**Hand-over: six-axis robot arm with force sensor and gripper**

The customer supplies robots to machine builders, who set them into their own handling and welding cells. He wants a floor-standing six-axis industrial arm with a six-component force sensor and a parallel gripper, so that an operator can lead it by hand. He expects 400 a year.

**Work**
- Payload 5 kg at the tool flange, sensor and gripper included.
- Reach at least 1,250 mm from the first axis to the wrist centre.
- Travel at least ±140° at the base, ±115° for wrist bend, ±300° for both wrist rolls.
- At least 130°/s on the first three axes, 300°/s on the wrist axes.
- Repeatability ±0.05 mm.
- Grips round parts of 15 to 20 mm, lying or standing.

**Knocks and faults**
- 200 N against the gripper, 120 N down on the forearm, 50 N on one finger.
- If power fails, the arm keeps its pose and the gripper its part.
- After a motor change, a fitter must find each axis's zero again inside the cell.

**Surroundings**
- Workshop dust and splashes, IP 54.
- At most 150 kg complete, as builders lift it in by crane.

**Fixed interfaces**
- Foundation: four M16 bolts on a 264 mm square, and two 6 mm pins.
- Tool flange: ISO 9409-1-40-4-M6.
- Cabinet (the customer's own, 400 V drives): one motor cable with a 42-pole hood, size 10 B, and one six-pole M23 data cable with 24 V and RS-422. It has no inputs for the motors' position sensors.
- Air at 6 bar, the valve's 24 V wires and the force sensor's cable come separately along the floor.
- Builders add small equipment of their own near the wrist and on the forearm, and want threads for it.

**Design reasoning**

**What the arm must carry**

1. **Load cases.** The grip point lies 294 mm beyond the wrist centre (115 mm to the flange, 179 mm of sensor, adapters, gripper and finger). I put all 5 kg there, which is on the safe side. That gives 5 × 9.81 × 0.294 = 14.4 N m about the wrist. The 200 N knock acts 240 mm out and gives 48 N m.

2. **Reach.** The shoulder stands 180 mm forward of A1. The link arm is 600 mm long, and the wrist centre lies 620 mm along and 120 mm above the elbow axis. Stretched, that is 180 + 600 + 632 = 1,412 mm. A stretched arm can't move outward, so I don't stop at 1,250 mm: there the elbow is still bent by about 59°.

**Keeping weight away from the wrist**

3. **Wrist motors at the forearm's rear.** Motors in the wrist would save the long shafts. But three at 1.8 kg, at the shortest allowed reach, load the shoulder with 5.4 × 9.81 × 1.07 = 57 N m. Behind the elbow they load it with about 20 N m and balance part of the payload on A3.

4. **Three shafts, one inside the other.** A 30 mm tube drives A4, a 15 mm tube A5 and an 8 mm shaft A6. Mitre gears and belts in the fork carry the last two on.
   - The inner shaft is 744.5 mm long. Held only at its ends it would whirl at about 1,760 rpm, and A6 needs some 6,000. Bearings inside the middle tube cut the longest span to 361.5 mm, which raises the limit to about 7,460 rpm.
   - Aluminium outgrows steel by 11 × 10⁻⁶ × 550 × 30 = 0.18 mm over the outer tube in 30 K. The shafts are located at the wrist, and the rear bearing floats 0.6 mm each way.

5. **Aluminium links on an iron base.** Column, link arm, forearm, fork and head are A356 castings, aged to T6. The link arm weighs an estimated 16 kg with the two reducer carriers fixed to it, and its casting about 9 kg. In iron, the same shape would add about 15 kg, and an iron column as well would take the robot past 150 kg. The base doesn't move, so it is ductile iron. Midway along the link arm, 1,100 N m gives about 9 MPa in the box section, so stiffness sets its size.

**Torque and speed, axis by axis**

6. **Reducers.** A1 to A3 get two-stage cycloidal units, whose main bearings carry the joints. Strain-wave units would wind up more under these loads. In the wrist, strain-wave units win because they are light and free of backlash. Motor torque is taken at 80 % efficiency, and the lesser of motor and reducer counts.

| Axis | Static need, N m | Rated / peak, N m | Set by | Motor speed, needed / given, rpm |
|---|---|---|---|---|
| A1 | none | 530 / 900 | motor, 5.5 × 121 × 0.8 | 3,106 / 3,300 |
| A2 | about 360 | 530 / 1,100 | motor | 3,106 / 3,300 |
| A3 | about 80 | 245 / 612 | reducer | 4,788 / 5,000 |
| A4 | about 16 | 39 / 98 | reducer | 4,288 / 6,100 |
| A5 | about 16 | 24 / 51 | reducer | 5,241 / 6,100 |
| A6 | 4.9, with 5 kg 100 mm off its line | 16 / 34 | reducer | 6,129 / 6,100 |

   The A2 figure is an estimate: 16 kg at 0.3 m, 29 kg at 0.6 m, 5.7 kg at 1.2 m and 5 kg at 1.52 m. With about 50 kg m² on A1, 900 N m reaches 154°/s in 0.15 s. The A6 speed includes its corrections for A4 and A5. With all three at full speed in the worst sense, the controller must trim A6 by half a percent.

7. **Backlash in the wrist gears.** The mitre gears are bought as ground, matched pairs and shimmed to 0.06 mm. On A5 that is 0.06 / 16.5 / 81 × 294 = 0.013 mm at the grip point.

**Turning without tearing the cables**

8. **A1.** The motor stands on the axis, so no cable can pass there. A hollow reducer would free the middle but push the motor aside and add a gear stage. Instead, twelve motor cables and an earth wire roll in a loop of 126 mm radius between the base's pedestal and a sheet drum.

9. **Connections.** Six motors with seven contacts each fill the 42 poles. The position signals can't use them, so a resolver board at the base reads all six motors and reports over RS-422.

10. **Tool lines.** They have a conduit of their own to the elbow, a braided sleeve from there to a valve box on the forearm, and another conduit to the side of the swivel head. A loose ring of bare lines follows A6.

**Stopping, holding and finding zero**

11. **Stops and brakes.** Polyurethane buffers end A1, A2, A3 and A5. Every motor has a brake; on A2 it holds 12 × 121 = 1,452 N m. The gripper valve has two coils and a detent, so it stays put without current.

12. **Zero.** Each axis has a spring-lifted feeler and a 90° notch. A gauge screws in over the feeler and finds the notch's lowest point, so no measuring room is needed around the arm.

13. **Fingers.** Two crossed 120° grooves in each finger hold rounds of about 13 to 24 mm, lying or standing.

**Making 400 a year**

- Links, base, boxes, motor plate and wrist cover: sand cast, then milled, or turned for the wrist root. At this number, patterns and cores suit hollow shapes. They ask for 2° of draft on most walls and a few millimetres of stock on machined faces.
- Shafts, trunnion, rollers and flange: turned. Seal tracks are hardened and ground.
- Bearing block, stop, buffer block and fingers: milled from bar.
- Drum shells, brackets and notch post: laser-cut, then rolled or bent where needed.
- Bought: motors, reducers, mitre gears, belts, bearings, seals, sensor, gripper, valve and connectors.

**Assembly and service**

1. Join base, A1 reducer and column from below. Add the A1 and A2 drives.
2. Hang on the link arm, then the forearm with its reducer, and add the A3 motor.
3. Fit wrist root, A4 unit and outer tube. Slide in the fork with its long shafts, then add the bearing block with the cross shafts.
4. Set the head between the cheeks and plug in the trunnion with its two shafts. Then dowel and screw the A5 output to the thin cheek.
5. Fit wrist belts and cover, then rear bearings, pulleys, motor plate and wrist motors.
6. Add boxes, harness, tool, base stop, lids, drum shells and buffer block.

For service, the drum comes off sideways in halves. The A5 dowels have pulling threads, so the head comes out again.

**Check against the brief**

The model doesn't yet have any of the changes called for below: it still has the smaller A5 reducer, with head and fork to suit, buffers for a slow overrun only and the bare ring of tool lines, and it lacks the enabling switch, the emergency stop and their cable.

- Payload: met by the rated torques above. Sensor, gripper, adapters and fingers take about 2.6 kg of the 5 kg.
- Reach: met, 1,412 mm.
- Travel: met, ±155°, ±130° and ±350°.
- Speed: met, 154°/s at least on A1 to A3 and 343°/s at least in the wrist.
- Repeatability: to be tested.
- Leading by hand: missed, as it isn't yet safe, and still to be tested. The sensor sits between flange and gripper, so it feels a hand on the gripper, and the cabinet must follow it. The operator then stands within the arm's reach, so before release the gripper needs an enabling switch and an emergency stop, and the cabinet must hold the arm to a monitored slow speed. It knows that speed only from the resolver board, so a fault in board or data link must stop the arm. The switches add a cable along the floor, which the customer has to agree to. He also has to say whether his cabinet can monitor the speed. The switches' place on the gripper and their cable's way past A6 have still to be worked out.
- Round parts: met, about 13 to 24 mm against 15 to 20.
- 200 N on the gripper: missed when the push is downward or at the gripper's far end. At 240 mm out, it gives 48 N m against A5's peak of 51, but the weight of the head and the empty tool adds about 6 N m. With the full payload it is about 64 N m. At the gripper body's far end, 261 mm out, a level push alone gives 52 N m and misses too, and a downward one with the payload makes about 68. Before release, A5 needs a larger reducer, with a peak well above that. Head and fork grow with it, and the belts and mitre gears that drive it have to be checked for the higher torque.
- 120 N on the forearm: met. At the forearm's front end it adds 118 N m on A2, which makes about 480 of 530 rated, and a knock may draw on the peak of 1,100.
- 50 N on a finger: met for short times. With the payload, A5 sees about 30 N m, above its rating but under its peak.
- Power failure: met by brakes and valve. Each brake holds at least four times its axis's static need, on A2 1,452 against about 360 N m.
- Zero in the cell: met, but feeler play leaves up to 0.03 / 112 × 1,525 = 0.4 mm at the tool from A2.
- IP 54: to be tested. Terminal and resolver boxes are gasketed. The drum drains and the valve box is vented, so the parts inside them rely on their own protection. The parts list gives no class for motors and force sensor yet; they have to be ordered to IP 54 at least.
- Mass: met as drawn, 134 kg of 150. The changes called for here have to share the 16 kg left. The M12 eyebolt is rated for 340 kg.
- Foundation, flange, cabinet and air: met (M16 holes on a 264 mm square and 6 mm pin holes, four M6 on 40 mm, 42 and six poles, a valve for 8 bar), but for the cable that leading by hand adds.
- Builders' threads: met, two M5 on the fork and two M4 on the valve box.

Trade-offs, of which I accept only the second:
- The buffers stop only a slow overrun. From full speed, controller and brakes must do it. A4 and A6 have no buffers. If controller or brakes fail, the arm could strike someone, so before release A1 to A3 need stops that catch it at full speed. On A1 the arm brings ½ × 50 × 2.69² = 181 J. A motor that still drives adds its rotor's spin and up to 14 × 121 × 0.8 = 1,355 N m, or 24 J for each degree the buffer gives. Buffers, stop and screws have to be worked out for all of this and tested.
- A2's forward buffer meets the column about 7° past the range.
- The controller must bar A2 below −130° together with A3 below +30°, where the wrist motors would hit the column or the A1 motor. The customer has yet to confirm that his cabinet can do this.
- The tool lines are a wearing part. The conduit bends to about 50 mm, and the bare ring touches the fork when A5 and A6 are both far over. Before release, the bend has to be checked against the conduit's limit for moving use, and widened if it is too tight, and the ring needs a sleeve or another path where it rubs.

design.py (build123d, millimetres) builds the pieces and their assembly, and ends with product, the parts list, where each made piece names the folder of its shop programs. Its other words: bodies: what moves as one, the first standing still; joins: how the copies of a body hold; joints: a tree, each at 0 in the pose drawn; after: joints that move first; stops: copies that meet at the end of a range; couples: gears, screws, belts and cables; springs: their two ends; order: each copy with the way it comes from, and how far; show: about six seconds of the product at work; stands: false if it is held, hung or bolted down; mounted: what a wall, door or bench holds; yearly: how many are made in a year; spec: the ratings, loads, sizes and flows of such a product; drives: what moves each axis; tools: tool points with their payload; harnesses: wires and cables with their ends, holds and runs, cut to length. Part 1 of 5:

FILE: design.py
"""Six-axis industrial arm of the 5 kg class with an in-line wrist, a force sensor and a parallel gripper."""

import math
from bisect import bisect
from collections import defaultdict
from itertools import accumulate
from typing import NamedTuple

from build123d import *


X, Y, Z, ORIGIN = Vector(1, 0, 0), Vector(0, 1, 0), Vector(0, 0, 1), Vector(0, 0, 0)
STANDING = (Align.CENTER, Align.CENTER, Align.MIN)


class Holes(NamedTuple):
    """Like holes. out points out of the metal; kind is drill, tap, tap through, ream, sink (flat floor), bore, groove (in a bore) or notch (a 90 degree cone)."""
    mouths: list
    out: Vector
    d: float
    depth: float
    kind: str = "drill"
    lead: float = 0  # lead-in chamfer
    cored: float = 0  # diameter that is open before machining


class Recess(NamedTuple):
    """A milled face, pocket or window: all that stands on the outline, from the floor up to the height, is cut away."""
    floor: Plane
    outline: Sketch
    height: float


class Round(NamedTuple):
    """A turned shape: steps of (diameter, from, to) outside and inside, and the chamfer of its edges."""
    outside: list
    inside: list = []
    edge: float = 0.5


class Bent(NamedTuple):
    """Bent sheet: the corners of its middle line in x and z, its edges in y, and its thickness, which is also the inner radius."""
    corners: list
    y0: float
    y1: float
    t: float


class Motor(NamedTuple):
    square: float
    length: float
    flange: float
    pilot: float
    pcd: float
    screw: int
    shaft: float
    shaft_length: float


class Reducer(NamedTuple):
    """Its flange seats on z = 0, the body lies below, the output face looks up."""
    od: float
    flange: float
    pcd: float
    screws: int
    screw: int
    body: float
    depth: float
    output_d: float
    output_z: float
    output_pcd: float
    output_angles: tuple
    output_screw: int
    bore: float
    pin: int = 0  # dowels in the output face, on the screws' circle
    pin_angles: tuple = ()


class Shaft(NamedTuple):
    d: float
    bore: float
    start: float
    end: float
    seats: tuple = ((), ())  # the steps in each end of a tube, from its mouth inward: diameter and length


class Circlip(NamedTuple):
    groove: float
    slot: float  # the groove's width
    thick: float
    wide: float  # from the groove's floor across the ring: outward on a shaft, negative in a bore
    lug: float
    hole: float


class Feeler(NamedTuple):
    """The body that carries a mastering cartridge, its place, and its copies."""
    body: str
    place: Location
    pin: str
    spring: str
    cartridge: str


def facing(at, out, across=None):
    """The plane through a point that looks along out."""
    return Plane(origin=at, x_dir=across or (Y if abs(out.X) > 0.999 else X - out * out.X), z_dir=out)


def spaced(count, first=0.0):
    return tuple(first + 360 * k / count for k in range(count))


def polar(radius, angle, z=0.0):
    return Vector(radius * math.cos(math.radians(angle)), radius * math.sin(math.radians(angle)), z)


def circle_of(plane, pcd, angles):
    return [plane.from_local_coords(polar(pcd / 2, a)) for a in angles]


def spots(plane, *points):
    return [plane.from_local_coords(p) for p in points]


def corners(plane, a, b):
    return spots(plane, (a, b), (-a, b), (-a, -b), (a, -b))


def clearance(tapped, grip, sunk=0.0):
    """The holes of the piece that is screwed onto tapped holes, and their counterbores if the heads are sunk."""
    holes = [Holes([Vector(p) + tapped.out * grip for p in tapped.mouths], tapped.out, CLEARANCE[tapped.d], grip)]
    if sunk:
        holes.insert(0, Holes([Vector(p) + tapped.out * (grip + sunk) for p in tapped.mouths], tapped.out, COUNTERBORE[tapped.d], sunk, "sink"))
    return holes


def from_behind(holes):
    return holes._replace(mouths=[Vector(p) - holes.out * holes.depth for p in holes.mouths], out=-holes.out)


def hull(r1, r2, distance):
    """Two circles on the x axis, the second at -distance, with their tangents."""
    lean = math.degrees(math.asin((r1 - r2) / distance))
    a, b = polar(r1, 90 + lean), polar(r2, 90 + lean) - X * distance
    with BuildSketch() as outline:
        with BuildLine():
            ThreePointArc((a.X, -a.Y), (r1, 0), a)
            Line(a, b)
            ThreePointArc(b, (-distance - r2, 0), (b.X, -b.Y))
            Line((b.X, -b.Y), (a.X, -a.Y))
        make_face()
    return outline.sketch


# ---------------------------------------------------------------- Axes
SHOULDER_X, SHOULDER_Z = 180, 400
LINK_LENGTH = 600
ELBOW_OFFSET, FOREARM_LENGTH = 120, 620
HEAD_LENGTH = 115
POSE = {"A1": 90, "A2": -108, "A3": 124, "A4": 48, "A5": -19, "A6": -175}  # as the controller reads them
RANGE = {"A1": (-155, 155), "A2": (-180, 65), "A3": (-15, 158), "A4": (-350, 350), "A5": (-130, 130), "A6": (-350, 350)}
MASTERED = {"A1": 0, "A2": -90, "A3": 90, "A4": 0, "A5": 0, "A6": 0}
SPEED = {"A1": 154, "A2": 154, "A3": 228, "A4": 343, "A5": 384, "A6": 721}

BASE = Location()
COLUMN = Rot(0, 0, -POSE["A1"])
LINK = COLUMN * Pos(SHOULDER_X, 0, SHOULDER_Z) * Rot(0, POSE["A2"] + 90, 0)
ARM = LINK * Pos(0, 0, LINK_LENGTH) * Rot(0, POSE["A3"] - 90, 0)
FORK = ARM * Pos(FOREARM_LENGTH, 0, ELBOW_OFFSET) * Rot(-POSE["A4"], 0, 0)
HEAD = FORK * Rot(0, POSE["A5"], 0)
FLANGE = HEAD * Pos(HEAD_LENGTH, 0, 0) * Rot(-POSE["A6"], 0, 0) * facing(ORIGIN, X, -Z).location  # at A6 = 0 the flange's dowel lies at the bottom
TOOL = FLANGE * Rot(0, 0, 180)  # so mounted, its hoses are unwound in the middle of A6

# ---------------------------------------------------------------- Standard sizes
PITCH = {3: 0.5, 4: 0.7, 5: 0.8, 6: 1.0, 8: 1.25, 10: 1.5, 12: 1.75, 16: 2.0}
TAP_DRILL = {3: 2.5, 4: 3.3, 5: 4.2, 6: 5.0, 8: 6.8, 10: 8.5, 12: 10.2}
CLEARANCE = {3: 3.4, 4: 4.5, 5: 5.5, 6: 6.6, 8: 9, 10: 11, 16: 17.5}
COUNTERBORE = {3: 6.5, 4: 8, 5: 10, 6: 11, 8: 15}
CAP_HEAD = {3: (5.5, 2.5), 4: (7, 3), 5: (8.5, 4), 6: (10, 5), 8: (13, 6), 10: (16, 8)}  # ISO 4762: head, key
WASHERS = {4: (4.3, 10, 1), 5: (5.3, 9, 1), 8: (8.4, 16, 1.6), 10: (10.5, 20, 2)}  # 300 HV
BEARINGS = {"MR128": (8, 12, 3.5), "688": (8, 16, 5), "6702": (15, 21, 4), "6802": (15, 24, 5), "6806": (30, 42, 7), "6808": (40, 52, 7), "6902": (15, 28, 7)}
HOUSING = {number: (outside - 0.012, width) for number, (_, outside, width) in BEARINGS.items()}  # bore and depth of an N7 seat
PILOT_PLAY = 0.04  # off the spigot's diameter
PRESS, DOWEL_PRESS = 0.03, 0.02  # on the diameter of a pressed pin or bush, and off that of a hole that keeps a dowel
CORD, CORD_RISE, CORD_SLOT = 1.5, 2.4, 2  # the small O-rings, squeezed by a fifth: cord, their groove's step on the diameter, its width
CIRCLIPS = {8: Circlip(7.6, 0.9, 0.8, 1.5, 3.2, 1.2), 16: Circlip(16.8, 1.1, 1, -1.6, -2.1, 1.3), 42: Circlip(44.5, 1.85, 1.75, -4.1, -5.9, 2.5)}  # DIN 471, inverted bore ring, DIN 472
STOCK = 3  # on cast faces that are machined
DRAFT, PRINT_LENGTH = 2, 20

# ---------------------------------------------------------------- Motors and reducers
MAIN_MOTOR = Motor(110, 177, 12, 95, 130, 8, 19, 35)
ELBOW_MOTOR = Motor(96, 172, 10, 80, 100, 6, 14, 30)
WRIST_MOTOR = Motor(62, 140, 8, 50, 70, 5, 8, 30)
SOCKET_RISE, SOCKET_REACH = 22, 18  # an angled socket's axis above the case, and its mouth from its foot
KEYS = {MAIN_MOTOR: (6, 2.5), ELBOW_MOTOR: (5, 2)}  # DIN 6885: width, and height over the shaft
MAIN_REDUCER = Reducer(183, 24, 168, 16, 8, 153, 34.5, 130, 35, 108, spaced(12, 15), 10, 33, 8, (90,))
ELBOW_REDUCER = Reducer(133, 18, 123, 16, 5, 112, 35, 94, 27, 72, spaced(9, 10), 8, 25, 8, (30,))
A4_REDUCER = Reducer(122, 10, 111, 12, 5, 90, 26, 90, 16, 76, (68, 90, 112, 248, 270, 292), 5, 34)
A5_REDUCER = Reducer(92, 8, 82, 16, 3, 70, 4.5, 62, 22, 50, tuple(a + s for a in spaced(4, 45) for s in (-15, 15)), 4, 20, 5, (45, 225))
A6_REDUCER = Reducer(84, 8, 74, 12, 3, 64, 26, 54, 24, 38, spaced(8, 22.5), 3, 8)
A4_RATIO = 50
CARRIER_SPIGOT, CARRIER_SPIGOT_HEIGHT, SPIGOT_SEAL_GAP = 45, 4, 1.6  # an O-ring under the spigot closes the carrier's bore
DOWEL_LENGTH = {8: 20, 5: 16}
DOWEL_SEAT = {8: 10, 5: 7}  # how deep a dowel sits in a reducer's output
DOWEL_SLOT = SlotOverall(10, 8.02)  # radial: the pilot centres a link, and the dowel only clocks it
SMALL_DOWEL_SLOT = SlotOverall(6.5, 5.02)
PULLING_THREAD = Holes([Z * DOWEL_LENGTH[5]], Z, 3, 6, "tap")  # a screw and a sleeve draw the dowels of A5, and free the head
SHAFT_SEALS = {MAIN_MOTOR: (30, 47, 7), ELBOW_MOTOR: (25, 40, 7)}
WRIST_SEALS = {"Shaft seal 8": (8, 12, 3), "Hollow shaft seal": (15, 21, 3), "Middle tube seal": (15, 26, 7), "Head seal": (40, 52, 5)}
PILOT_RING_Z = {A5_REDUCER: -2.2, A6_REDUCER: -21}
MOTOR_SPIGOT, MOTOR_PILOT_DEPTH, INPUT_GEAR_LENGTH, O_RING_Z = 3, 4, 30, -8
SEAL_OVERSIZE, SEALING_RING = 0.2, (5.2, 9, 1)  # of rubber-cased seals; the copper ring under an input gear's screw

A1_SEAT = facing((0, 0, 237), -Z)
A1_MOTOR_SEAT = facing((0, 0, 305), Z, Y)
A2_SEAT = facing((SHOULDER_X, -73, SHOULDER_Z), -Y)
A2_MOTOR_SEAT = facing((SHOULDER_X, -5, SHOULDER_Z), Y)
A3_SEAT = facing((0, -71, 0), -Y)
A3_MOTOR_SEAT = facing((0, 3, 0), Y)
A4_SEAT = facing((428, 0, ELBOW_OFFSET), X)
A5_SEAT = facing((0, 26, 0), Y)
A6_SEAT = facing((82, 0, 0), X)


def case_taps(reducer, seat):
    return Holes(circle_of(seat, reducer.pcd, spaced(reducer.screws, 180 / reducer.screws)), seat.z_dir, reducer.screw, 2 * reducer.screw + 3, "tap")


def output_taps(reducer, seat):
    return Holes(circle_of(seat.offset(reducer.output_z), reducer.output_pcd, reducer.output_angles), seat.z_dir, reducer.output_screw, 2 * reducer.output_screw + 1, "tap")


def output_pins(reducer, seat):
    return Holes(circle_of(seat.offset(reducer.output_z), reducer.output_pcd, reducer.pin_angles), seat.z_dir, reducer.pin, DOWEL_SEAT[reducer.pin], "ream")


def carrier_seat(reducer, seat):
    """Pilot bore and dowel slot of the link that is screwed onto a cycloidal reducer's carrier."""
    middle, pin = seat.offset(reducer.output_z).origin, output_pins(reducer, seat)
    depth = DOWEL_LENGTH[pin.d] - pin.depth + 1
    return [Holes([middle], -seat.z_dir, CARRIER_SPIGOT, CARRIER_SPIGOT_HEIGHT + SPIGOT_SEAL_GAP, "bore", 0.5),
            Recess(facing(pin.mouths[0] + pin.out * depth, -pin.out, (pin.mouths[0] - middle).normalized()), DOWEL_SLOT, depth)]


def circlip_groove(plane, bore):
    """The groove lies behind the plane, which is the wall that the ring bears on."""
    return Holes([plane.origin], plane.z_dir, CIRCLIPS[bore].groove, CIRCLIPS[bore].slot, "groove", 0, bore)


def motor_taps(motor, seat):
    return Holes(circle_of(seat, motor.pcd, spaced(4, 45)), seat.z_dir, motor.screw, 1.5 * motor.screw + 3, "tap")


def motor_seat(motor, seat, wall):
    """Pilot, seal seat, shaft passage and threads for a main motor."""
    shaft, seal, width = SHAFT_SEALS[motor]
    return [Holes([seat.origin], seat.z_dir, motor.pilot, MOTOR_PILOT_DEPTH, "bore", 0.5, shaft),
            Holes([seat.offset(-MOTOR_PILOT_DEPTH).origin], seat.z_dir, seal, width, "bore", 0.5, shaft),
            Holes([seat.offset(-MOTOR_PILOT_DEPTH - width).origin], seat.z_dir, shaft + 6, wall - MOTOR_PILOT_DEPTH - width + 1, "sink", 0, shaft),
            motor_taps(motor, seat)]


# ---------------------------------------------------------------- Fittings
MAIN_CONDUIT, SUPPLY_CONDUIT = 35, 28.5  # outside, for bores of 26 and 21
CLAMP_WIDTH, CLAMP_WALL, CLAMP_EAR = 24, 4, 7
CLAMP_GRIP = {MAIN_CONDUIT: 29, SUPPLY_CONDUIT: 24}
CLIP_WIDTH, CLIP_WALL, CLIP_TAB, CLIP_EAR = 15, 3, 2, 9.5  # lined band clips: the band with its lining, its two ends together, and their hole from the conduit's side
BUFFER, WRIST_BUFFER = (20, 18, 6), (16, 8, 4)  # diameter, length, stud
OVERRUN = 0.5  # degrees from the end of a range to the buffer
PLUG_THREAD, PLUG_HEAD = 10, 14
DRAIN_HEAD = (20, 9)
# Mastering: the gauge screws into a cartridge in place of its cap and pushes the feeler onto the moving part; zero is where the feeler lies deepest in the notch
GAUGE_LENGTH, GAUGE_WIDTH, GAUGE_THICK, GAUGE_GRIP, GAUGE_SCREWS = 38, 20, 11, 8, 29
GAUGE_OUTLINE = RectangleRounded(GAUGE_WIDTH, GAUGE_LENGTH, 5)
GAUGE_THREAD, CARTRIDGE_D, CARTRIDGE_LENGTH = 6, 10, 14
FEELER_D, FEELER_PLAY, FEELER_HEAD, FEELER_POINT, ZERO_NOTCH = 4, 0.03, (6.8, 1.5), (1, 2.5), 4
FEELER_LIFT = 1  # a spring holds the feeler so far off its track while the robot works
FEELER_TRAVEL = FEELER_LIFT + (ZERO_NOTCH - FEELER_POINT[0]) / 2
SPRING_WIRE, SPRING_D, SPRING_COILS, SPRING_FREE, SPRING_FITTED = 0.5, 6, 3.5, 8, 6
FEELER_REACH = {"Feeler": 11, "A6 feeler": 16, "A4 feeler": 42}  # from the cartridge's foot to the track
CARTRIDGE_ROOM = (7.5, SPRING_FITTED + FEELER_HEAD[1])
GAUGE_CARTRIDGE = Round([(CARTRIDGE_D + PRESS, 0, CARTRIDGE_LENGTH)], edge=0.4)
GAUGE_CARTRIDGE_CUTS = [Holes([ORIGIN], -Z, *CARTRIDGE_ROOM, "sink"), Holes([Z * CARTRIDGE_LENGTH], Z, GAUGE_THREAD, CARTRIDGE_LENGTH - CARTRIDGE_ROOM[1], "tap through")]
GAUGE_CAP = Round([(GAUGE_THREAD, -6, -1.5), (4.5, -1.5, 0), (20, 0, 12)], edge=0.6)
GAUGE_SLOT = Recess(Plane.XY.offset(10), Rectangle(2, 26), 2)
NOTCH_PIN_D, NOTCH_PIN_LENGTH = 8, 6  # carries the notch in an aluminium link
NOTCH_PIN = Round([(NOTCH_PIN_D + PRESS, -NOTCH_PIN_LENGTH, 0)], edge=0.3)
BRIDGE_RISE, BRIDGE_SCREWS = 20, (-36, -48)
TIE_BRIDGE = Bent([(-54, 1.5), (-22, 1.5), (-22, BRIDGE_RISE - 1.5), (10, BRIDGE_RISE - 1.5)], -8, 8, 3)  # the tie lies over its origin
LOCK_WASHERS, LUG_THICK = {4: (4.3, 8, 0.5), 6: (6.4, 11, 0.7)}, 0.8  # DIN 6798 A
MARK = SlotOverall(14, 4)  # a pair of marks brings an axis near its zero by eye


def clamp_taps(seat, conduit, depth, kind="tap"):
    """The conduit runs along the seat's y."""
    return Holes(spots(seat, (conduit / 2 + CLAMP_EAR, 0), (-conduit / 2 - CLAMP_EAR, 0)), seat.z_dir, 6, depth, kind)


def clip_tap(seat, conduit, depth):
    """The conduit runs along the seat's y, and the clip's ends point along its x."""
    return Holes(spots(seat, (conduit / 2 + CLIP_EAR, 0)), seat.z_dir, 6, depth, "tap through")


def gauge_taps(seat):
    return Holes(spots(seat, (0, GAUGE_SCREWS / 2), (0, -GAUGE_SCREWS / 2)), seat.z_dir, 4, 7, "tap")


def bridge_taps(seat):
    return Holes(spots(seat, *[(x, 0) for x in BRIDGE_SCREWS]), seat.z_dir, 4, 9, "tap")


def head_notches(taps, grip, top, width, outward):
    """Flats for the screws' heads in the rounded edge of a cover, each open to the outside."""
    return [Recess(facing(p + Z * grip, Z, outward(p).normalized()), Pos(5, 0) * SlotCenterToCenter(10, width), top - grip) for p in taps.mouths]


def zero_mark(floor, out, along):
    return Recess(facing(floor, out, along), MARK, 6)


def zero_notch(track):
    return Holes([track.origin], track.z_dir, ZERO_NOTCH, ZERO_NOTCH / 2, "notch")


def notch_pin_seat(track):
    return Holes([track.origin], track.z_dir, NOTCH_PIN_D, NOTCH_PIN_LENGTH, "bore")


def feeler_guide(seat, length):
    return Holes([seat.origin], seat.z_dir, FEELER_D, length, "ream")


def cartridge_bore(seat, depth):
    return Holes([seat.offset(depth).origin], seat.z_dir, CARTRIDGE_D, depth, "bore")


def spot_face(seat, d):
    return Holes([seat.offset(5).origin], seat.z_dir, d, 5, "sink")


def oil_port(seat, depth, head=PLUG_HEAD):
    return [Holes([seat.offset(8).origin], seat.z_dir, head + 2, 8, "sink"), Holes([seat.origin], seat.z_dir, TAP_DRILL[PLUG_THREAD], depth), Holes([seat.origin], seat.z_dir, PLUG_THREAD, 10, "tap")]


GAUGE_HOLDER_CUTS = [*[Recess(facing((x, y, GAUGE_GRIP), Z, Vector(x, y).normalized()), Pos(5, 0) * SlotCenterToCenter(10, 11), GAUGE_THICK - GAUGE_GRIP) for x, y, _ in gauge_taps(Plane.XY).mouths],
                     *clearance(gauge_taps(Plane.XY), GAUGE_GRIP), cartridge_bore(Plane.XY.offset(-1), GAUGE_THICK + 1)._replace(lead=0.3)]

# ---------------------------------------------------------------- Base
FOOT, FOOT_THICK, FOOT_CORNER, FOOT_HOLES = 324, 22, 30, 264
BASE_TOP = A1_SEAT.origin.Z - MAIN_REDUCER.output_z
BASE_DECK = 24
PEDESTAL = [(0, 10), (100, 10), (100, FOOT_THICK), (92, FOOT_THICK + 8), (73, BASE_TOP + STOCK), (0, BASE_TOP + STOCK)]
PEDESTAL_ROOM = [(0, -60), (78, -60), (80.5, -STOCK), (65, BASE_TOP - BASE_DECK - 2), (0, BASE_TOP - BASE_DECK - 2)]
DRUM_R, DRUM_THICK, DRUM_TOP = 160, 4, 219
DRUM_SCREW_ANGLES, DRUM_SCREW_Z = (20, 72, 124, 216, 278, 340), 32
RIM_INSIDE, RIM_TOP = 147, 42
WALL_X, WALL_Y, WALL_TOP, WALL_INSIDE = -FOOT / 2, (-70, 96), 180, 149  # the rear wall that carries the boxes
TOWER_HALF, TOWER_TOP = 33, 217
LEFT_SHELL, RIGHT_SHELL = (0.2, 166), (194, 359.8)  # from and to which angle; the drum comes off sideways in halves
DRUM_NOTCH, DRUM_NOTCH_TOP = (138, 211), WALL_TOP + 2  # clears the rear wall
WALL = facing((WALL_X, 0, 0), -X, -Y)
BOX_SIZE, BOX_WALL, BOX_Z = 120, 8, (26, 176)  # the cast terminal box, over its machined faces
BOX_SKIN, BOX_ROOM, BOX_DRAFT, BOX_EDGE = (130, 160, 18), (108, 140, 10), 1.5, 4  # at the back: width, height and corner
BOX_MIDDLE = Vector(WALL_X - BOX_SIZE / 2, sum(WALL_Y) / 2, sum(BOX_Z) / 2)
BOX_TAPS = Holes([(WALL_X, y, z) for y, z in ((-24, 56), (-24, 146), (24, 146), (24, 104))], -X, 6, 17, "tap through")
CABLE_ENTRY, CABLE_BUNDLE = Holes([(WALL_X, 36, 60)], X, 44, BOX_WALL, "sink", 0.5), 29
GASKET_THICK, GASKET_GAP = 1, 0.8  # free and squeezed
STOP_Z, STOP_R, STOP_REACH, STOP_HEIGHT, STOP_GRIP = 198, 173, 28, 20, 19
BUFFER_STEM = (36, 35)  # carries the buffers of A1: width, height
STOP_ANGLE = math.radians(180 - RANGE["A1"][1] - OVERRUN)  # at this slant the stop's ends stand square to the buffers
STOP_END = [(x, (x - WALL_X) * math.tan(STOP_ANGLE) - (BUFFER_STEM[0] / 2 + BUFFER[1]) / math.cos(STOP_ANGLE)) for x in (0, STOP_REACH)]
BASE_STOP_SEAT = facing((WALL_X, 0, STOP_Z), Z, -X)
STOP_SCREWS, STOP_PINS = [(0, 22), (0, -22)], [(0, 0)]
BASE_STOP_TAPS = Holes(spots(BASE_STOP_SEAT, *STOP_SCREWS), -X, 8, 15, "tap through")
BASE_STOP_PINS = Holes(spots(BASE_STOP_SEAT, *STOP_PINS), -X, 8, 13, "ream", 0.5)
A1_DRAIN = facing((73, 0, 188), X)  # behind the drum, under the lowest point of the gear
LOOP_R = 126  # the A1 cable loop rolls at this radius
BASE_BRIDGE = facing(polar(LOOP_R - 1, 122, FOOT_THICK), Z, polar(1, 122 - 90))
FOOT_BOLTS = Holes(corners(Plane.XY, FOOT_HOLES / 2, FOOT_HOLES / 2), Z, 16, 25, "tap")  # in the foundation, which comes with its own M16 bolts
FOOT_PINS = Holes(spots(Plane.XY, (150, 85), (150, -85), (-85, 150), (-85, -150)), -Z, 6, FOOT_THICK + 1, "ream", 0.5)  # two take the foundation's pins, all four hold the casting on the mill
EARTH_TAP = Holes([(FOOT / 2 - 2.5, 0, FOOT_THICK / 2)], X, 6, 12, "tap")  # for the bonding conductor to the cabinet
WALL_FIXTURE_HOLES = Holes([(WALL_X, 88, z) for z in (124, 146)], -X, 5.5, 46)  # hold the casting on the mill
BASE_EARTH = Holes([(WALL_X, 0, 130)], -X, 6, 14, "tap through")  # its screw bonds the terminal box too
DRUM_TAPS = [Holes([polar(DRUM_R - DRUM_THICK, a, DRUM_SCREW_Z)], polar(1, a), 6, 12, "tap through") for a in DRUM_SCREW_ANGLES]
A1_GAUGE_ANGLE, A1_GAUGE_Z, A1_TRACK_R = 150, 232, 152.5
POST_SEAT, POST_THICK = facing(Z * 170, Z, polar(1, A1_GAUGE_ANGLE)), 4  # the post with A1's notch stands on the rear wall, and reaches up inside the column's rim
POST_TRACK = facing((A1_TRACK_R, 0, A1_GAUGE_Z - POST_SEAT.origin.Z), X)
NOTCH_POST = Bent([(A1_TRACK_R - POST_THICK / 2, POST_TRACK.origin.Z + 3.5), (A1_TRACK_R - POST_THICK / 2, POST_THICK / 2), (183, POST_THICK / 2)], -8, 8, POST_THICK)


def post_taps(seat):
    return Holes(spots(seat, (168, 0), (177, 0)), Z, 4, 9, "tap")


NOTCH_POST_CUTS = clearance(post_taps(Plane.XY), POST_THICK)
A1_OUTPUT_TAPS = output_taps(MAIN_REDUCER, A1_SEAT)
BASE_CUTS = [
    Recess(facing(ORIGIN, -Z), Rectangle(FOOT + 80, FOOT + 80), STOCK),
    FOOT_PINS, Recess(facing((EARTH_TAP.mouths[0][0] + 12, 0, FOOT_THICK + 1), -Z), RectangleRounded(24, 46, 11), FOOT_THICK + 1),
    Recess(Plane.XY.offset(BASE_TOP), Circle(110), STOCK),
    *carrier_seat(MAIN_REDUCER, A1_SEAT),
    Holes([Z * BASE_TOP], Z, 12, BASE_TOP - A1_DRAIN.origin.Z + 5, "sink"), *oil_port(A1_DRAIN, A1_DRAIN.origin.X),
    clearance(A1_OUTPUT_TAPS, BASE_DECK + 3)[0]._replace(d=18, depth=3, kind="sink"),
    from_behind(clearance(A1_OUTPUT_TAPS, BASE_DECK)[0]),
    clearance(FOOT_BOLTS, FOOT_THICK)[0]._replace(d=34, depth=2, kind="sink"),
    from_behind(clearance(FOOT_BOLTS, FOOT_THICK)[0]),
    Recess(WALL, Pos(0, 105) * Rectangle(400, 300), 9),
    Recess(WALL.offset(-36), Pos(-36, 55) * RectangleRounded(72, 70, 14), 36),  # cable window, whose sill drains the drum under the terminal box
    BOX_TAPS, BASE_STOP_TAPS, BASE_STOP_PINS, EARTH_TAP, BASE_EARTH, WALL_FIXTURE_HOLES,
    Recess(POST_SEAT, Pos(170, -17) * RectangleRounded(84, 56, 11), WALL_TOP - POST_SEAT.origin.Z), post_taps(POST_SEAT),
    from_behind(bridge_taps(BASE_BRIDGE)._replace(depth=FOOT_THICK, kind="tap through"))]
BASE_STOP_CUTS = [*clearance(Holes(spots(Plane.XY, *STOP_SCREWS), X, 8, 0), STOP_GRIP, STOP_REACH - STOP_GRIP), Holes(spots(Plane.XY, *STOP_PINS), -X, 8, 11, "ream", 0.5),
                  zero_mark((6, 0, STOP_HEIGHT / 2 - 2), Z, X)]

BOX_BACK = facing(BOX_MIDDLE - X * BOX_SIZE / 2, -X, -Y)
BOX_WINDOW = RectangleRounded(96, 112, 11)
LID_SEAT = facing((-235, BOX_MIDDLE.Y, BOX_Z[1]), Z)
LID, LID_HEIGHT, LID_EDGE, LID_SKIN, LID_GRIP, LID_SCREWS = (90, 100, 14), 12, 8, 4, 6, (36, 41)
LID_ROOM = (72, 80, 22)
LID_OUTLINE, LID_OPENING = RectangleRounded(*LID), RectangleRounded(*LID_ROOM)
MOTOR_SOCKET_SEAT = facing((-228, BOX_MIDDLE.Y - BOX_SIZE / 2, 92), -Y)  # size 10 B bulkhead housing
DATA_SOCKET_SEAT = facing((-228, BOX_MIDDLE.Y + BOX_SIZE / 2, 132), Y)  # M23 flange socket
MOTOR_SOCKET_HOLES, MOTOR_SOCKET_HEIGHT, MOTOR_SOCKET_BACK, DATA_SOCKET_HOLES = (41.5, 16), 28, 2, 10
HOOD, HOOD_SLANT, HOOD_EDGE = (73, 43, 72), (26, 46), 5  # the cable leaves through the slanted end
LOCK_PIN, LOCK_PIN_LENGTH, LEVER_PIVOT, LEVER_CATCH = 5, 55, (17, 15), (17, 36)  # two levers turn on the housing's pins and hook over the hood's: x and z
LEVER_SIDE, LEVER_THICK, LEVER_GRIP = [(11, 8), (26, 8), (47, 22), (47, 34), (28, 43), (11, 43)], 3, 7
RESOLVER_BOX, RESOLVER_BOX_DEPTH, RESOLVER_BOX_WALL, RESOLVER_BOX_SCREWS, RESOLVER_BOX_GRIP = (118, 146), 26, 5, (49.5, 65), 21
BOARD, BOARD_THICK, BOARD_HOLES, BOARD_DEPTH = (100, 112), 1.6, (45, 51), 15
BOARD_SEAT = facing(Z * BOARD_DEPTH, -Z, -X)
BOARD_TAPS = Holes(corners(BOARD_SEAT, *BOARD_HOLES), -Z, 3, 6, "tap")


def lid_taps(seat):
    return Holes(corners(seat, *LID_SCREWS), seat.z_dir, 4, BOX_WALL, "tap through")


def resolver_box_taps(seat):
    return Holes(corners(seat, *RESOLVER_BOX_SCREWS), seat.z_dir, 4, BOX_WALL, "tap through")


def motor_socket_taps(seat):
    return Holes(corners(seat, *MOTOR_SOCKET_HOLES), seat.z_dir, 4, BOX_WALL, "tap through")


def data_socket_taps(seat):
    return Holes(corners(seat, DATA_SOCKET_HOLES, DATA_SOCKET_HOLES), seat.z_dir, 3, BOX_WALL, "tap through")


RESOLVER_BOX_CUTS = [Recess(facing(ORIGIN, -Z), Rectangle(180, 220), STOCK), Holes(corners(BOARD_SEAT.offset(2), *BOARD_HOLES), -Z, 12, 2, "sink"), BOARD_TAPS,
                     Holes(corners(Plane.XY.offset(RESOLVER_BOX_DEPTH), *RESOLVER_BOX_SCREWS), Z, 9, RESOLVER_BOX_DEPTH - RESOLVER_BOX_GRIP, "sink"),
                     *clearance(resolver_box_taps(Plane.XY), RESOLVER_BOX_GRIP)]
TERMINAL_BOX_CUTS = [*[Recess(face, Rectangle(200, 220), STOCK) for face in (BOX_BACK, facing(BOX_MIDDLE + X * BOX_SIZE / 2, X))], Recess(LID_SEAT, Rectangle(260, 240), 6),
                     *[from_behind(clearance(taps, BOX_WALL)[0]) for taps in (BOX_TAPS, BASE_EARTH)], CABLE_ENTRY._replace(depth=BOX_WALL + 0.5),
                     Recess(LID_SEAT.offset(-BOX_WALL - 1), LID_OPENING, BOX_WALL + 1), lid_taps(LID_SEAT), resolver_box_taps(BOX_BACK),
                     Recess(MOTOR_SOCKET_SEAT, RectangleRounded(101, 60, 9), 6), Recess(MOTOR_SOCKET_SEAT.offset(-BOX_WALL - 1), RectangleRounded(68, 36, 4), BOX_WALL + 1), motor_socket_taps(MOTOR_SOCKET_SEAT),
                     spot_face(DATA_SOCKET_SEAT, 40), Holes([DATA_SOCKET_SEAT.origin], Y, 20, BOX_WALL), data_socket_taps(DATA_SOCKET_SEAT)]
LID_CUTS = [Recess(facing(ORIGIN, -Z), Rectangle(160, 160), STOCK), *head_notches(lid_taps(Plane.XY), LID_GRIP, LID_HEIGHT, 10, lambda p: p), *clearance(lid_taps(Plane.XY), LID_GRIP)]
LID_GASKET = (LID_OUTLINE - LID_OPENING, lid_taps(Plane.XY))
RESOLVER_GASKET = (RectangleRounded(*RESOLVER_BOX, 8) - BOX_WINDOW, resolver_box_taps(Plane.XY))

# ---------------------------------------------------------------- Column
DISC_R, DISC_BOTTOM = 165, 222
DISC = [(0, 207), (DISC_R, DISC_BOTTOM - 2), (DISC_R, 252), (DISC_R - 2, 256), (DISC_R - 7, 258), (100, 268), (0, 284)]
# Rows along x: lowest and highest z, least and greatest y, fullness
COLUMN_ROWS = [(-106, 225, 292, -40, 40, 2.6), (-92, 205, 322, -62, 62, 3), (-60, 180, 356, -80, 84, 3.6), (0, 165, 408, -86, 95, 4),
               (50, 170, 448, -87, 90, 4), (100, 200, 488, -62, 72, 4), (140, 222, 503, -44, 54, 4), (160, 230, 505, -35, 41, 4), (171, 234, 506, -23, 27, 4), (176, 236, 506, -7, 9, 4)]
BARREL = [(0, -76), (94, -76), (97, -38), (101, -33), (108, -28), (111, -20), (112, 0), (111, 32), (109, 39), (105, 42), (0, 42)]  # radius, y
MOTOR_POCKET = [(0, 0.5), (90, 0.5), (96, 6), (101, 110), (0, 110)]
WELL, WELL_CORNER = 128, 18
A1_CHAMBER = [(0, 190), (151, 190), (151, 240), (146, 246), (104, 246), (99, 234), (73.5, 234), (73.5, 281), (15, 281), (15, 312), (0, 312)]
NECK_ROOM, NECK_ROOM_Y = [(108, 240), (148, 240), (155, 262), (155, 282), (112, 305), (88, 340), (77, 340), (77, 296), (96, 290), (108, 265)], (-26, 32)  # x and z
A2_CHAMBER = [(0, -80), (74.5, -80), (72.5, -29), (0, -29)]
# The chin swells from the disc to the neck. Its right cheek meets the link arm's buffer, some degrees past the forward end of A2
# Rows along y: back, front, lowest and highest z
CHIN_ROWS = [(-119, 88, 128, 221, 242), (-116, 78, 153, 220.5, 251), (-110, 70, 167, 220, 258), (-100, 64, 172, 219.5, 263), (-70, 58, 179, 218.5, 271), (-36, 56, 187, 217.5, 277),
             (0, 55, 190, 216.5, 280), (34, 56, 187, 217.5, 277), (54, 58, 175, 218, 272), (76, 62, 151, 219, 262), (96, 70, 122, 220, 246)]
CHIN_FULLNESS, CHIN_WIDEST_Z = 2.4, 224
RIM_LUG = (15, 237, 54, 42, 176)  # x, z, width, height, reach in y
REAR_STOP = (20, 290, 48, 102, 113)  # the boss that ends A2 backward: x, z, width, height, reach in -y
EYE_SEAT = facing((SHOULDER_X + 28, 14, 517), Z, polar(1, 58))
EYE_BOSS, EYE_BLEND = [(-25, 30, 30, 23), (-12, 23, 27, 21), (-5, 19.5, 21.5, 19), (2, 18.5, 20, 18)], 4  # rows from its foot up: height over the seat, half length, reach to both sides
BUFFER_FOOT, BUFFER_FOOT_CORNER, BUFFER_BLOCK_SCREWS = (70, 20, 8), 7, 52  # the foot is let into the column, which takes the blow off the screws
BUFFER_BLOCK_OUTLINE = RectangleRounded(BUFFER_FOOT[0] - 0.1, BUFFER_FOOT[1] - 0.1, BUFFER_FOOT_CORNER)
BUFFER_BLOCK_SEAT = facing((STOP_R, 0, DISC_BOTTOM), -Z, Y)


def buffer_block_taps(seat):
    return Holes(spots(seat.offset(-BUFFER_FOOT[2]), (BUFFER_BLOCK_SCREWS / 2, 0), (-BUFFER_BLOCK_SCREWS / 2, 0)), seat.z_dir, 8, 19, "tap")


BLOCK_BUFFERS = [Holes([(side * BUFFER_STEM[0] / 2, 0, DISC_BOTTOM - STOP_Z)], X * side, 6, 11, "tap") for side in (1, -1)]
BUFFER_BLOCK_CUTS = [*[Recess(Plane.XY, Pos(side * (BUFFER_STEM[0] / 2 + 16), 0) * RectangleRounded(32, 50, 10), BUFFER_STEM[1]) for side in (1, -1)],
                     *clearance(buffer_block_taps(Plane.XY), BUFFER_FOOT[2]), *BLOCK_BUFFERS]
LOOP_BRIDGE = facing(polar(LOOP_R, 66, 246), -Z, polar(1, 66 - 90))
COLUMN_CLAMP = facing(polar(134, 205, 258), Z, polar(1, 215))
COLUMN_CLAMP_TAPS = [Holes([mouth], Z, 6, 13, kind) for mouth, kind in zip(clamp_taps(COLUMN_CLAMP, MAIN_CONDUIT, 0).mouths, ("tap", "tap through"))]
COLUMN_EARTH_PAD = facing(polar(137, 164, 258), Z, polar(1, 164 - 90))
COLUMN_EARTHS = [Holes([mouth], Z, 6, 13, "tap through") for mouth in spots(COLUMN_EARTH_PAD, (0, 2), (0, -14))]
A1_GAUGE = facing(polar(A1_TRACK_R + FEELER_REACH["Feeler"], A1_GAUGE_ANGLE, A1_GAUGE_Z), polar(1, A1_GAUGE_ANGLE), Z)
A2_GAUGE_R = 112
A2_TRACK = facing((SHOULDER_X - A2_GAUGE_R, -106, SHOULDER_Z), -Y)  # behind the shoulder
FIXTURE_HOLES = Holes([(92, -100, DISC_BOTTOM), (-50, -122, DISC_BOTTOM), (50, 124, DISC_BOTTOM)], -Z, 8, 44)
CABLE_SLOT = (98, 136, 38)  # from and to which angle, width
COLUMN_PORTS = [*[facing((SHOULDER_X, -5, SHOULDER_Z + side * 66), Y) for side in (1, -1)], facing((-101, 0, 276), -X)]  # filler and drain of A2, filler of A1
COLUMN_CUTS = [
    Recess(facing(Z * DISC_BOTTOM, -Z), Pos(15, 0) * Rectangle(440, 410), 12),
    Recess(A1_SEAT, Circle(A1_TRACK_R + 2), A1_SEAT.origin.Z - DISC_BOTTOM),
    Holes([A1_SEAT.origin], -Z, MAIN_REDUCER.body, MAIN_REDUCER.depth + 1, "bore", 1, 143), case_taps(MAIN_REDUCER, A1_SEAT),
    Recess(facing(Z * 275, -Z), SlotArc(CenterArc((0, 0), LOOP_R + 3, -CABLE_SLOT[1], CABLE_SLOT[1] - CABLE_SLOT[0]), CABLE_SLOT[2]), 36),
    bridge_taps(LOOP_BRIDGE),
    Recess(A1_MOTOR_SEAT, RectangleRounded(MAIN_MOTOR.square + 4, MAIN_MOTOR.square + 4, 11), STOCK), *motor_seat(MAIN_MOTOR, A1_MOTOR_SEAT, 24),
    Recess(EYE_SEAT, Circle(40), 5), Holes([EYE_SEAT.origin], Z, 12, 26, "tap through"),
    Recess(A2_SEAT, Circle(99), 8),
    Holes([A2_SEAT.origin], -Y, MAIN_REDUCER.body, MAIN_REDUCER.depth + 1, "bore", 1, 143), case_taps(MAIN_REDUCER, A2_SEAT),
    Recess(A2_MOTOR_SEAT, Circle(82), 6), *[cut._replace(cored=0) for cut in motor_seat(MAIN_MOTOR, A2_MOTOR_SEAT, 24)],
    *[cut for port in COLUMN_PORTS for cut in oil_port(port, 30)],
    Recess(BUFFER_BLOCK_SEAT.offset(-BUFFER_FOOT[2]), RectangleRounded(*BUFFER_FOOT[:2], BUFFER_FOOT_CORNER), BUFFER_FOOT[2]), buffer_block_taps(BUFFER_BLOCK_SEAT), FIXTURE_HOLES,
    zero_mark((2 - DISC_R, 0, DISC_BOTTOM + 2), -X, Z), spot_face(A2_TRACK, 20), notch_pin_seat(A2_TRACK),
    Recess(COLUMN_CLAMP, Pos(14, 0) * RectangleRounded(94, 38, 11), 80), *COLUMN_CLAMP_TAPS,
    Recess(COLUMN_EARTH_PAD, Pos(16, -6) * RectangleRounded(56, 36, 11), 12), *COLUMN_EARTHS,
    Recess(A1_GAUGE, Rectangle(70, 90), 4), gauge_taps(A1_GAUGE)._replace(depth=10, kind="tap through"), feeler_guide(A1_GAUGE, 10)]

# ---------------------------------------------------------------- Link arm
# Rows along z: outer and inner y, half width, fullness
LINK_ROWS = [(-88, -158, -118, 12, 4), (-80, -165, -112, 37, 5), (-62, -170, -111, 62, 6), (-34, -176, -111, 81, 6), (0, -183, -111, 88, 6), (60, -195, -113, 83, 6),
             (150, -209, -122, 73, 6), (250, -218, -124, 68, 6), (350, -218, -122, 65, 6), (440, -207, -118, 63, 6), (520, -188, -109, 62, 6),
             (600, -160, -101, 64, 6), (630, -149, -101, 57, 5), (650, -141, -101, 40, 5), (664, -132, -106, 11, 4)]
LINK_ROOM_ROWS = [(30, -172, -136, 50, 3), (90, -190, -126, 69, 4.5), (150, -200, -131, 64, 4.5), (250, -208, -133, 59, 4.5), (350, -205, -131, 56, 4.5),
                  (440, -197, -127, 54, 4.5), (520, -178, -119, 52, 4.5), (580, -152, -120, 38, 3)]
SHOULDER_FACE = facing((0, A2_SEAT.origin.Y - MAIN_REDUCER.output_z, 0), Y)
ELBOW_FACE = facing((0, A3_SEAT.origin.Y - ELBOW_REDUCER.output_z, LINK_LENGTH), Y)
SHOULDER_HUB, SHOULDER_GRIP, SHOULDER_RECESS = 168, 20, 132
ELBOW_HUB, ELBOW_GRIP, ELBOW_RECESS = 118, 16, 92
A2_ON_LINK, A3_ON_LINK = facing((0, A2_SEAT.origin.Y, 0), -Y), facing((0, A3_SEAT.origin.Y, LINK_LENGTH), -Y)
A2_OUTPUT_TAPS, A3_OUTPUT_TAPS = output_taps(MAIN_REDUCER, A2_ON_LINK), output_taps(ELBOW_REDUCER, A3_ON_LINK)
LUG_R, LUG_BLEND = 14, 8
LINK_LUGS = [(160, -102, 44, 0), (506, -86, 27, 20)]  # z, y, half length, tilt of the buffers
LINK_BUFFERS = [Holes([(side * half, y, z)], Vector(side * math.cos(math.radians(tilt)), 0, math.sin(math.radians(tilt))), 6, 12, "tap")
                for z, y, half, tilt in LINK_LUGS for side in (1, -1)]
A3_TRACK = facing((-50, -95, 62), -Y)  # on the forearm, behind the elbow
A2_GAUGE, A3_GAUGE = (facing(track, -Y).offset(FEELER_REACH["Feeler"]) for track in ((-A2_GAUGE_R, A2_TRACK.origin.Y, 0), A3_TRACK.origin + Z * LINK_LENGTH))
LINK_EARS, EAR_BORE = [((-70, -118.5, 0), 22, 28, 54), ((0, -109.5, 657), 22, 34, 61)], 8  # carry both cartridges: root, thickness, height, reach
LINK_PAD = facing((0, -221, 345), -Y)
LINK_PAD_TAPS = Holes(spots(LINK_PAD, (18, 0), (-18, 0)), -Y, 6, 10, "tap")
LINK_EARTH = Holes(spots(LINK_PAD, (5, 8)), -Y, 6, 10, "tap")  # its screw bonds the bracket too
BRACKET_THICK, LINK_CLIP_Y = 6, (-210, 75)  # below and above the pad
LINK_CLIP_PITCH = LINK_CLIP_Y[1] - LINK_CLIP_Y[0]
MAIN_CONDUIT_X, SUPPLY_CONDUIT_X = -30, 37
LINK_BRACKET = Pos((MAIN_CONDUIT_X + SUPPLY_CONDUIT_X) / 2, sum(LINK_CLIP_Y) / 2) * RectangleRounded(SUPPLY_CONDUIT_X - MAIN_CONDUIT_X + 3, LINK_CLIP_PITCH + 32, 5)
LINK_CLIP_TURN = (0, 15)  # the upper ones lean back, toward the middle of A3's swing
LINK_CLIPS = [(facing((x, y, BRACKET_THICK), Z, way.rotate(Axis.Z, turn)), d)
              for x, way, d in ((MAIN_CONDUIT_X, X, MAIN_CONDUIT), (SUPPLY_CONDUIT_X, -X, SUPPLY_CONDUIT)) for y, turn in zip(LINK_CLIP_Y, LINK_CLIP_TURN)]
LINK_BRACKET_CUTS = [Holes([LINK_PAD.to_local_coords(p) + Z * BRACKET_THICK for p in LINK_PAD_TAPS.mouths + LINK_EARTH.mouths], Z, CLEARANCE[6], BRACKET_THICK),
                     *[clip_tap(seat, d, BRACKET_THICK) for seat, d in LINK_CLIPS]]
LINK_CUTS = [
    Recess(SHOULDER_FACE, Circle(SHOULDER_HUB / 2 + 25), 8), Recess(ELBOW_FACE, Circle(ELBOW_HUB / 2 + 14), 8),
    *carrier_seat(MAIN_REDUCER, A2_ON_LINK), *carrier_seat(ELBOW_REDUCER, A3_ON_LINK),
    Recess(facing(SHOULDER_FACE.offset(-SHOULDER_GRIP).origin, -Y), Circle(SHOULDER_RECESS / 2 - 1.5), STOCK + 1),
    Recess(facing(ELBOW_FACE.offset(-ELBOW_GRIP).origin, -Y), Circle(ELBOW_RECESS / 2 - 1.5), STOCK + 1),
    from_behind(clearance(A2_OUTPUT_TAPS, SHOULDER_GRIP)[0]), from_behind(clearance(A3_OUTPUT_TAPS, ELBOW_GRIP)[0]),
    Recess(LINK_PAD, Circle(50), 6), LINK_PAD_TAPS, LINK_EARTH,
    *[cut for seat in (A2_GAUGE, A3_GAUGE) for cut in (spot_face(seat.offset(EAR_BORE), 14), cartridge_bore(seat, EAR_BORE), feeler_guide(seat, 10))]]

# ---------------------------------------------------------------- Forearm
ARM_REAR, ARM_NOSE = -180, 370
# Rows along x: half height, half width, fullness
ARM_ROWS = [(ARM_REAR - 8, 52, 110, 3.6), (ARM_REAR + 20, 52, 110, 3.6), (-90, 54, 107, 3.2), (0, 55, 96, 2.8), (80, 54, 72, 2.4), (150, 53, 57, 2.1),
            (220, 55, 55, 2), (290, 57, 57, 2), (335, 58, 58, 2), (ARM_NOSE + 8, 58, 58, 2)]
NOSE_COLLAR, NOSE_FLATS = [(0, 323), (56, 323), (62, 331), (62, ARM_NOSE + 8), (0, ARM_NOSE + 8)], 118  # radius and x; across its two flats
COLLAR_RIB = (312, 50, 24)  # runs back from the collar's flat: x, length, height
NAME_PAD, NAME_PAD_R, NAME_PAD_RIM = (212, 74, 46), 57.5, (2.5, 1)  # x, length, height; its radius; width and height of its rim
BELT_ROOM_ROWS = [(ARM_REAR - 30, 38, 96, 3.4), (-151, 38, 96, 3.4)]
ARM_ROOM_ROWS = [(-132, 44, 98, 3.3), (-90, 46, 95, 3.2), (0, 46, 87, 2.8), (80, 44, 63, 2.4), (150, 44, 49, 2.1), (220, 47, 47, 2), (305, 49, 49, 2), (347, 40, 40, 2)]
ARM_LINE = facing(Z * ELBOW_OFFSET, X)
ELBOW_BARREL = [(0, -98), (73, -98), (74, -60), (72, -56), (66, -52), (64, -32), (56, -22), (54, -8), (0, -8)]  # radius, y
ELBOW_CHAMBER = [(0, -125), (65.5, -125), (64, -74), (54, -74), (52.5, -34), (40, -21), (0, -21)]
NECK_ROWS = [(10, -58, 68, -92, -30), (50, -52, 74, -93, -10), (85, -76, 76, -92, 0), (128, -105, 62, -82, 0)]  # along z: x from, x to, y from, y to
ELBOW_STOPS = [[(60, 9), (108, 9), (108, 20), (60, 60)], [(-82, 72), (-64, 59.5), (-46, 84), (-64, 97)]]  # x and z of the lugs that end A3, each square to its buffer
BOX_FLOOR, PEDESTAL_X, PEDESTAL_HALF = 191, (0, -118), (16, 26)
VALVE_BOX_TAPS = Holes([(x, y, BOX_FLOOR) for x in PEDESTAL_X for y in (-14, 14)], Z, 6, 12, "tap")
BELT_COVER_SEAT, BELT_COVER, BELT_WINDOW = facing((-160, 0, 67), -Z), (36, 132, 2), (22, 104)  # underneath, clear of the valve box
BELT_COVER_OUTLINE = RectangleRounded(*BELT_COVER[:2], 5)
ARM_PAD = facing((132, 0, 63), -Z)
ARM_PAD_TAPS = Holes(spots(ARM_PAD, (18, 0), (-18, 0)), -Z, 6, 15, "tap through")
ARM_BRIDGE = facing((-115, 74, 63), -Z, -X)
ARM_EARTH = Holes([(-73, 55, ARM_BRIDGE.origin.Z)], -Z, 6, 16, "tap through")
ELBOW_DRAIN, ELBOW_FILLER = facing((0, -26, -66), -Z), facing((62, -27, 12), X)
ROOT_SPIGOT, ROOT_GRIP = 56, 9
NOSE_FACE, REAR_FACE = ARM_LINE.offset(ARM_NOSE), facing((ARM_REAR, 0, ELBOW_OFFSET), -X)

NOSE_TAPS = Holes(circle_of(NOSE_FACE, 74, spaced(8, 22.5)), X, 6, 13, "tap")
PLATE_SCREWS = [(a * y, b * z) for y, z in ((25, 45), (66, 42)) for a in (1, -1) for b in (1, -1)]
PLATE_PINS = [(45, 44), (-45, -44)]
REAR_TAPS = Holes(spots(REAR_FACE, *PLATE_SCREWS), -X, 5, 12, "tap")
# The rear bearing is bonded to the outer tube. Its outer ring floats between a shoulder and a circlip as the arm warms, and an O-ring keeps it from creeping
BULKHEAD, REAR_FLOAT = facing((-148, 0, ELBOW_OFFSET), -X), 0.6
REAR_CIRCLIP = BULKHEAD.offset(-2)
REAR_BEARING = REAR_CIRCLIP.offset(-CIRCLIPS[42].thick - REAR_FLOAT - BEARINGS["6806"][2] / 2)  # its middle
REAR_SEAT_DEPTH = REAR_BEARING.origin.X - BULKHEAD.origin.X + BEARINGS["6806"][2] / 2 + REAR_FLOAT


def belt_cover_taps(seat):
    return Holes(spots(seat, (0, 59), (0, -59)), seat.z_dir, 4, 9, "tap")


ARM_CUTS = [
    Recess(facing((0, -95, 0), -Y), Circle(80), 5),
    Holes([(0, -95, 0)], -Y, ELBOW_REDUCER.od + 3, 24, "sink", 0.5, 124),
    Holes([A3_SEAT.origin], -Y, ELBOW_REDUCER.body, ELBOW_REDUCER.depth + 1, "bore", 1, 102), case_taps(ELBOW_REDUCER, A3_SEAT),
    Recess(A3_MOTOR_SEAT, RectangleRounded(110, 110, 11), 5), *[cut._replace(cored=0) for cut in motor_seat(ELBOW_MOTOR, A3_MOTOR_SEAT, 24)],
    Recess(NOSE_FACE, Circle(95), 7), Holes([NOSE_FACE.origin], X, ROOT_SPIGOT, 6, "bore", 0.5, 46), NOSE_TAPS,
    Recess(REAR_FACE, Rectangle(290, 170), 7), REAR_TAPS, Holes(spots(REAR_FACE, *PLATE_PINS), -X, 5, 8, "ream", 0.3),
    Holes([BULKHEAD.offset(4).origin], -X, 56, 4, "sink", 0, 32), Holes([BULKHEAD.origin], -X, BEARINGS["6806"][1] + 0.01, REAR_SEAT_DEPTH, "bore", 0.5, 32),
    circlip_groove(REAR_CIRCLIP, 42), Holes([REAR_BEARING.offset(CORD_SLOT / 2).origin], -X, BEARINGS["6806"][1] + CORD_RISE, CORD_SLOT, "groove", 0, BEARINGS["6806"][1]),
    Recess(Plane.XY.offset(BOX_FLOOR), Pos(-60, 0) * Rectangle(220, 120), 5), VALVE_BOX_TAPS,
    Recess(BELT_COVER_SEAT, Pos(-14, 0) * RectangleRounded(70, 180, 11), 6), Recess(BELT_COVER_SEAT.offset(-20), Pos(-2, 0) * RectangleRounded(*BELT_WINDOW, 9), 20), belt_cover_taps(BELT_COVER_SEAT),
    Recess(ARM_PAD, RectangleRounded(84, 70, 11), 5), ARM_PAD_TAPS,
    Recess(ARM_BRIDGE, Pos(-42, 0) * RectangleRounded(56, 56, 11), 5), bridge_taps(ARM_BRIDGE), ARM_EARTH,
    *oil_port(ELBOW_DRAIN, 28, DRAIN_HEAD[0]), *oil_port(ELBOW_FILLER, 26), spot_face(A3_TRACK, 25), notch_pin_seat(A3_TRACK)]
ELBOW_CLAMPS = [(facing((2, 50, BRACKET_THICK), Z, polar(1, 15)), MAIN_CONDUIT), (facing((60, 88, 0), -Z, polar(1, 50)), SUPPLY_CONDUIT)]  # under and on the elbow bracket; both point toward A3, which keeps the bows short
ELBOW_BRACKET = [(-28, -12), (28, -12), (44, 30), (94, 106), (70, 125), (24, 66), (-36, 72), (-38, 40)]
ELBOW_BRACKET_CUTS = [Holes([ARM_PAD.to_local_coords(p) + Z * BRACKET_THICK for p in ARM_PAD_TAPS.mouths], Z, CLEARANCE[6], BRACKET_THICK),
                      clamp_taps(*ELBOW_CLAMPS[0], BRACKET_THICK, "tap through"), from_behind(clamp_taps(*ELBOW_CLAMPS[1], BRACKET_THICK, "tap through"))]

VALVE_BOX, VALVE_RIM = (352, 184, 26), facing((-74, 44, 260), Z)  # length, width and corner at the rim
VALVE_WALL, VALVE_FEET, VALVE_BOX_EDGE, VALVE_BOX_GRIP = 4, 2, 14, 6.5
VALVE_ROOM = (VALVE_BOX[0] - 2 * VALVE_WALL, VALVE_BOX[1] - 2 * VALVE_WALL, VALVE_BOX[2] - VALVE_WALL)
VALVE_OPENING, VALVE_FOOT = RectangleRounded(*VALVE_ROOM), (24, 52, 8)
VALVE_LID_HEIGHT, VALVE_LID_EDGE, VALVE_LID_GRIP, VALVE_LID_SCREWS, VALVE_POST = 16, 12, 8, (163, 79), 6
VALVE_LID_TAPS = Holes(corners(VALVE_RIM, *VALVE_LID_SCREWS), Z, 4, 10, "tap")
TOOL_GLAND, GLAND_LENGTH = facing((103, 32, 232), X), 22
GLAND_PAD, GLAND_WALL = (54, 106, 58), 8  # y, width, height
BOX_INLET, GROMMET_D, SUPPLY_BUNDLE = Vector(-125, 106, BOX_FLOOR + VALVE_FEET), 18, 11.5
INLET_HOLE = Holes([BOX_INLET], -Z, GROMMET_D, VALVE_WALL + 0.5)
BOX_VENTS = Holes([(x, y, BOX_INLET.Z) for x, y in ((-210, -10), (-210, 100), (60, -20), (-70, 100))], -Z, 6, VALVE_WALL + 0.5)  # let the valve's exhaust out
VALVE_SEAT, VALVE, VALVE_SCREWS, VALVE_GRIP = facing((33, 102, BOX_FLOOR + 9), Z, -Y), (32, 90, 34), 50, 24
VALVE_TAPS = Holes(spots(VALVE_SEAT, (0, VALVE_SCREWS / 2), (0, -VALVE_SCREWS / 2)), Z, 4, 7, "tap through")
VALVE_PORTS = [facing((side * (VALVE[0] / 2 + 12), y, 22), X * side) for side, y in ((1, -34), (1, -14))] + [facing((x, -VALVE[1] / 2 - 12, 22), -Y) for x in (8, -8)]  # 2, 4, 1 and the socket of both coils
GLAND_SCREWS = 20


def gland_taps(seat):
    return Holes(corners(seat, GLAND_SCREWS, GLAND_SCREWS), seat.z_dir, 4, GLAND_WALL, "tap through")


SPARE_TAPS = Holes(spots(TOOL_GLAND, (38, -GLAND_SCREWS), (64, -GLAND_SCREWS)), X, 4, GLAND_WALL, "tap through")  # for the user's own equipment; two screws close them
VALVE_BOX_CUTS = [Recess(VALVE_RIM, Rectangle(440, 280), STOCK), Recess(facing(Z * BOX_FLOOR, -Z), Pos(-60, 0) * Rectangle(260, 140), STOCK), Recess(TOOL_GLAND, Rectangle(300, 160), 5),
                  Recess(VALVE_SEAT, RectangleRounded(VALVE[0] + 6, VALVE[1], 11), 2), VALVE_LID_TAPS, VALVE_TAPS, gland_taps(TOOL_GLAND), SPARE_TAPS,
                  clearance(VALVE_BOX_TAPS, VALVE_BOX_GRIP, 2)[0]._replace(d=14), from_behind(clearance(VALVE_BOX_TAPS, VALVE_BOX_GRIP)[0]),
                  INLET_HOLE, BOX_VENTS, Holes([TOOL_GLAND.origin], X, 36, GLAND_WALL + 1, "sink")]
VALVE_LID_CUTS = [Recess(facing(VALVE_RIM.origin, -Z), Rectangle(440, 280), STOCK),
                  *head_notches(VALVE_LID_TAPS, VALVE_LID_GRIP, VALVE_LID_HEIGHT, 10, lambda p: Vector(*[math.copysign(1, v) for v in tuple(p - VALVE_RIM.origin)[:2]])), from_behind(clearance(VALVE_LID_TAPS, VALVE_LID_GRIP)[0])]

# ---------------------------------------------------------------- Wrist drive
INNER_D, MIDDLE_D, OUTER_D = 8, 15, 30
MIDDLE_BORE, OUTER_BORE, HOLLOW_BORE = 11.7, 20.6, 11
SHAFT_PLAY = 0.02
# Gears, pulleys and coupling have clamp hubs; by bore: outside diameter, the screw head's seat from the slit's middle, the screw's length
HUBS = {INNER_D: (24, 4, 12), MIDDLE_D: (30, 5.5, 12), OUTER_D: (46, 9, 16)}
COLLAR, COLLAR_SLIT, CROSS_SLIT, HUB_SCREW, HUB_SCREW_OFFSET = 6.5, 1.5, 1, 3, 3.5
SLIT_OUTLINES = {bore: [Pos(d / 2, 0) * Rectangle(d, width) for width in (COLLAR_SLIT, 2 * d)] for bore, (d, _, _) in HUBS.items()}
HUB_FLAT = Pos(-COLLAR / 2, COLLAR / 2 + CROSS_SLIT / 2) * RectangleRounded(14, 14, 3.2, align=(Align.MIN, Align.MAX))
BELT_PITCH, BELT_WIDTH, BELT_BACK, BELT_CORD, BELT_TOOTH = 5, 6, 1, 0.42, ((0.89, 1.2), (1.33, 0))  # T5; the cord lies so far above the pulley's tips
PULLEY_FACE, PULLEY_RIM, PULLEY_LENGTH = 7, 1, 15.5
PULLEY_GROOVE = (2.9, 1.06, 2, 0.75)  # T5 without backlash: mouth, floor, depth, corner
SMALL_TEETH, LARGE_TEETH = 20, 30
MODULE, GEAR_TEETH, PRESSURE_ANGLE = 1.5, 22, 20
GEAR_BACKLASH = 0.06  # of a pair, set by the choice of a shim for each gear
GEAR_FRONT, GEAR_BACK, GEAR_END = 11.5, 18, 26  # from the apex
A5_APEX, A6_APEX = -132.5, -87.5  # the cross shafts, from the wrist centre
A4_MOTOR_Y, A5_MOTOR_Y = 72, -72.5
PLATE_THICK, SPACER_LENGTH = 12, 46
PLATE_ROWS = [(-STOCK, -0.1), (2, 0.1), (6, 0.5), (9, 1.4), (12, 3.4), (14, 5.6)]  # the cast edge: height, and how far the outline is drawn in
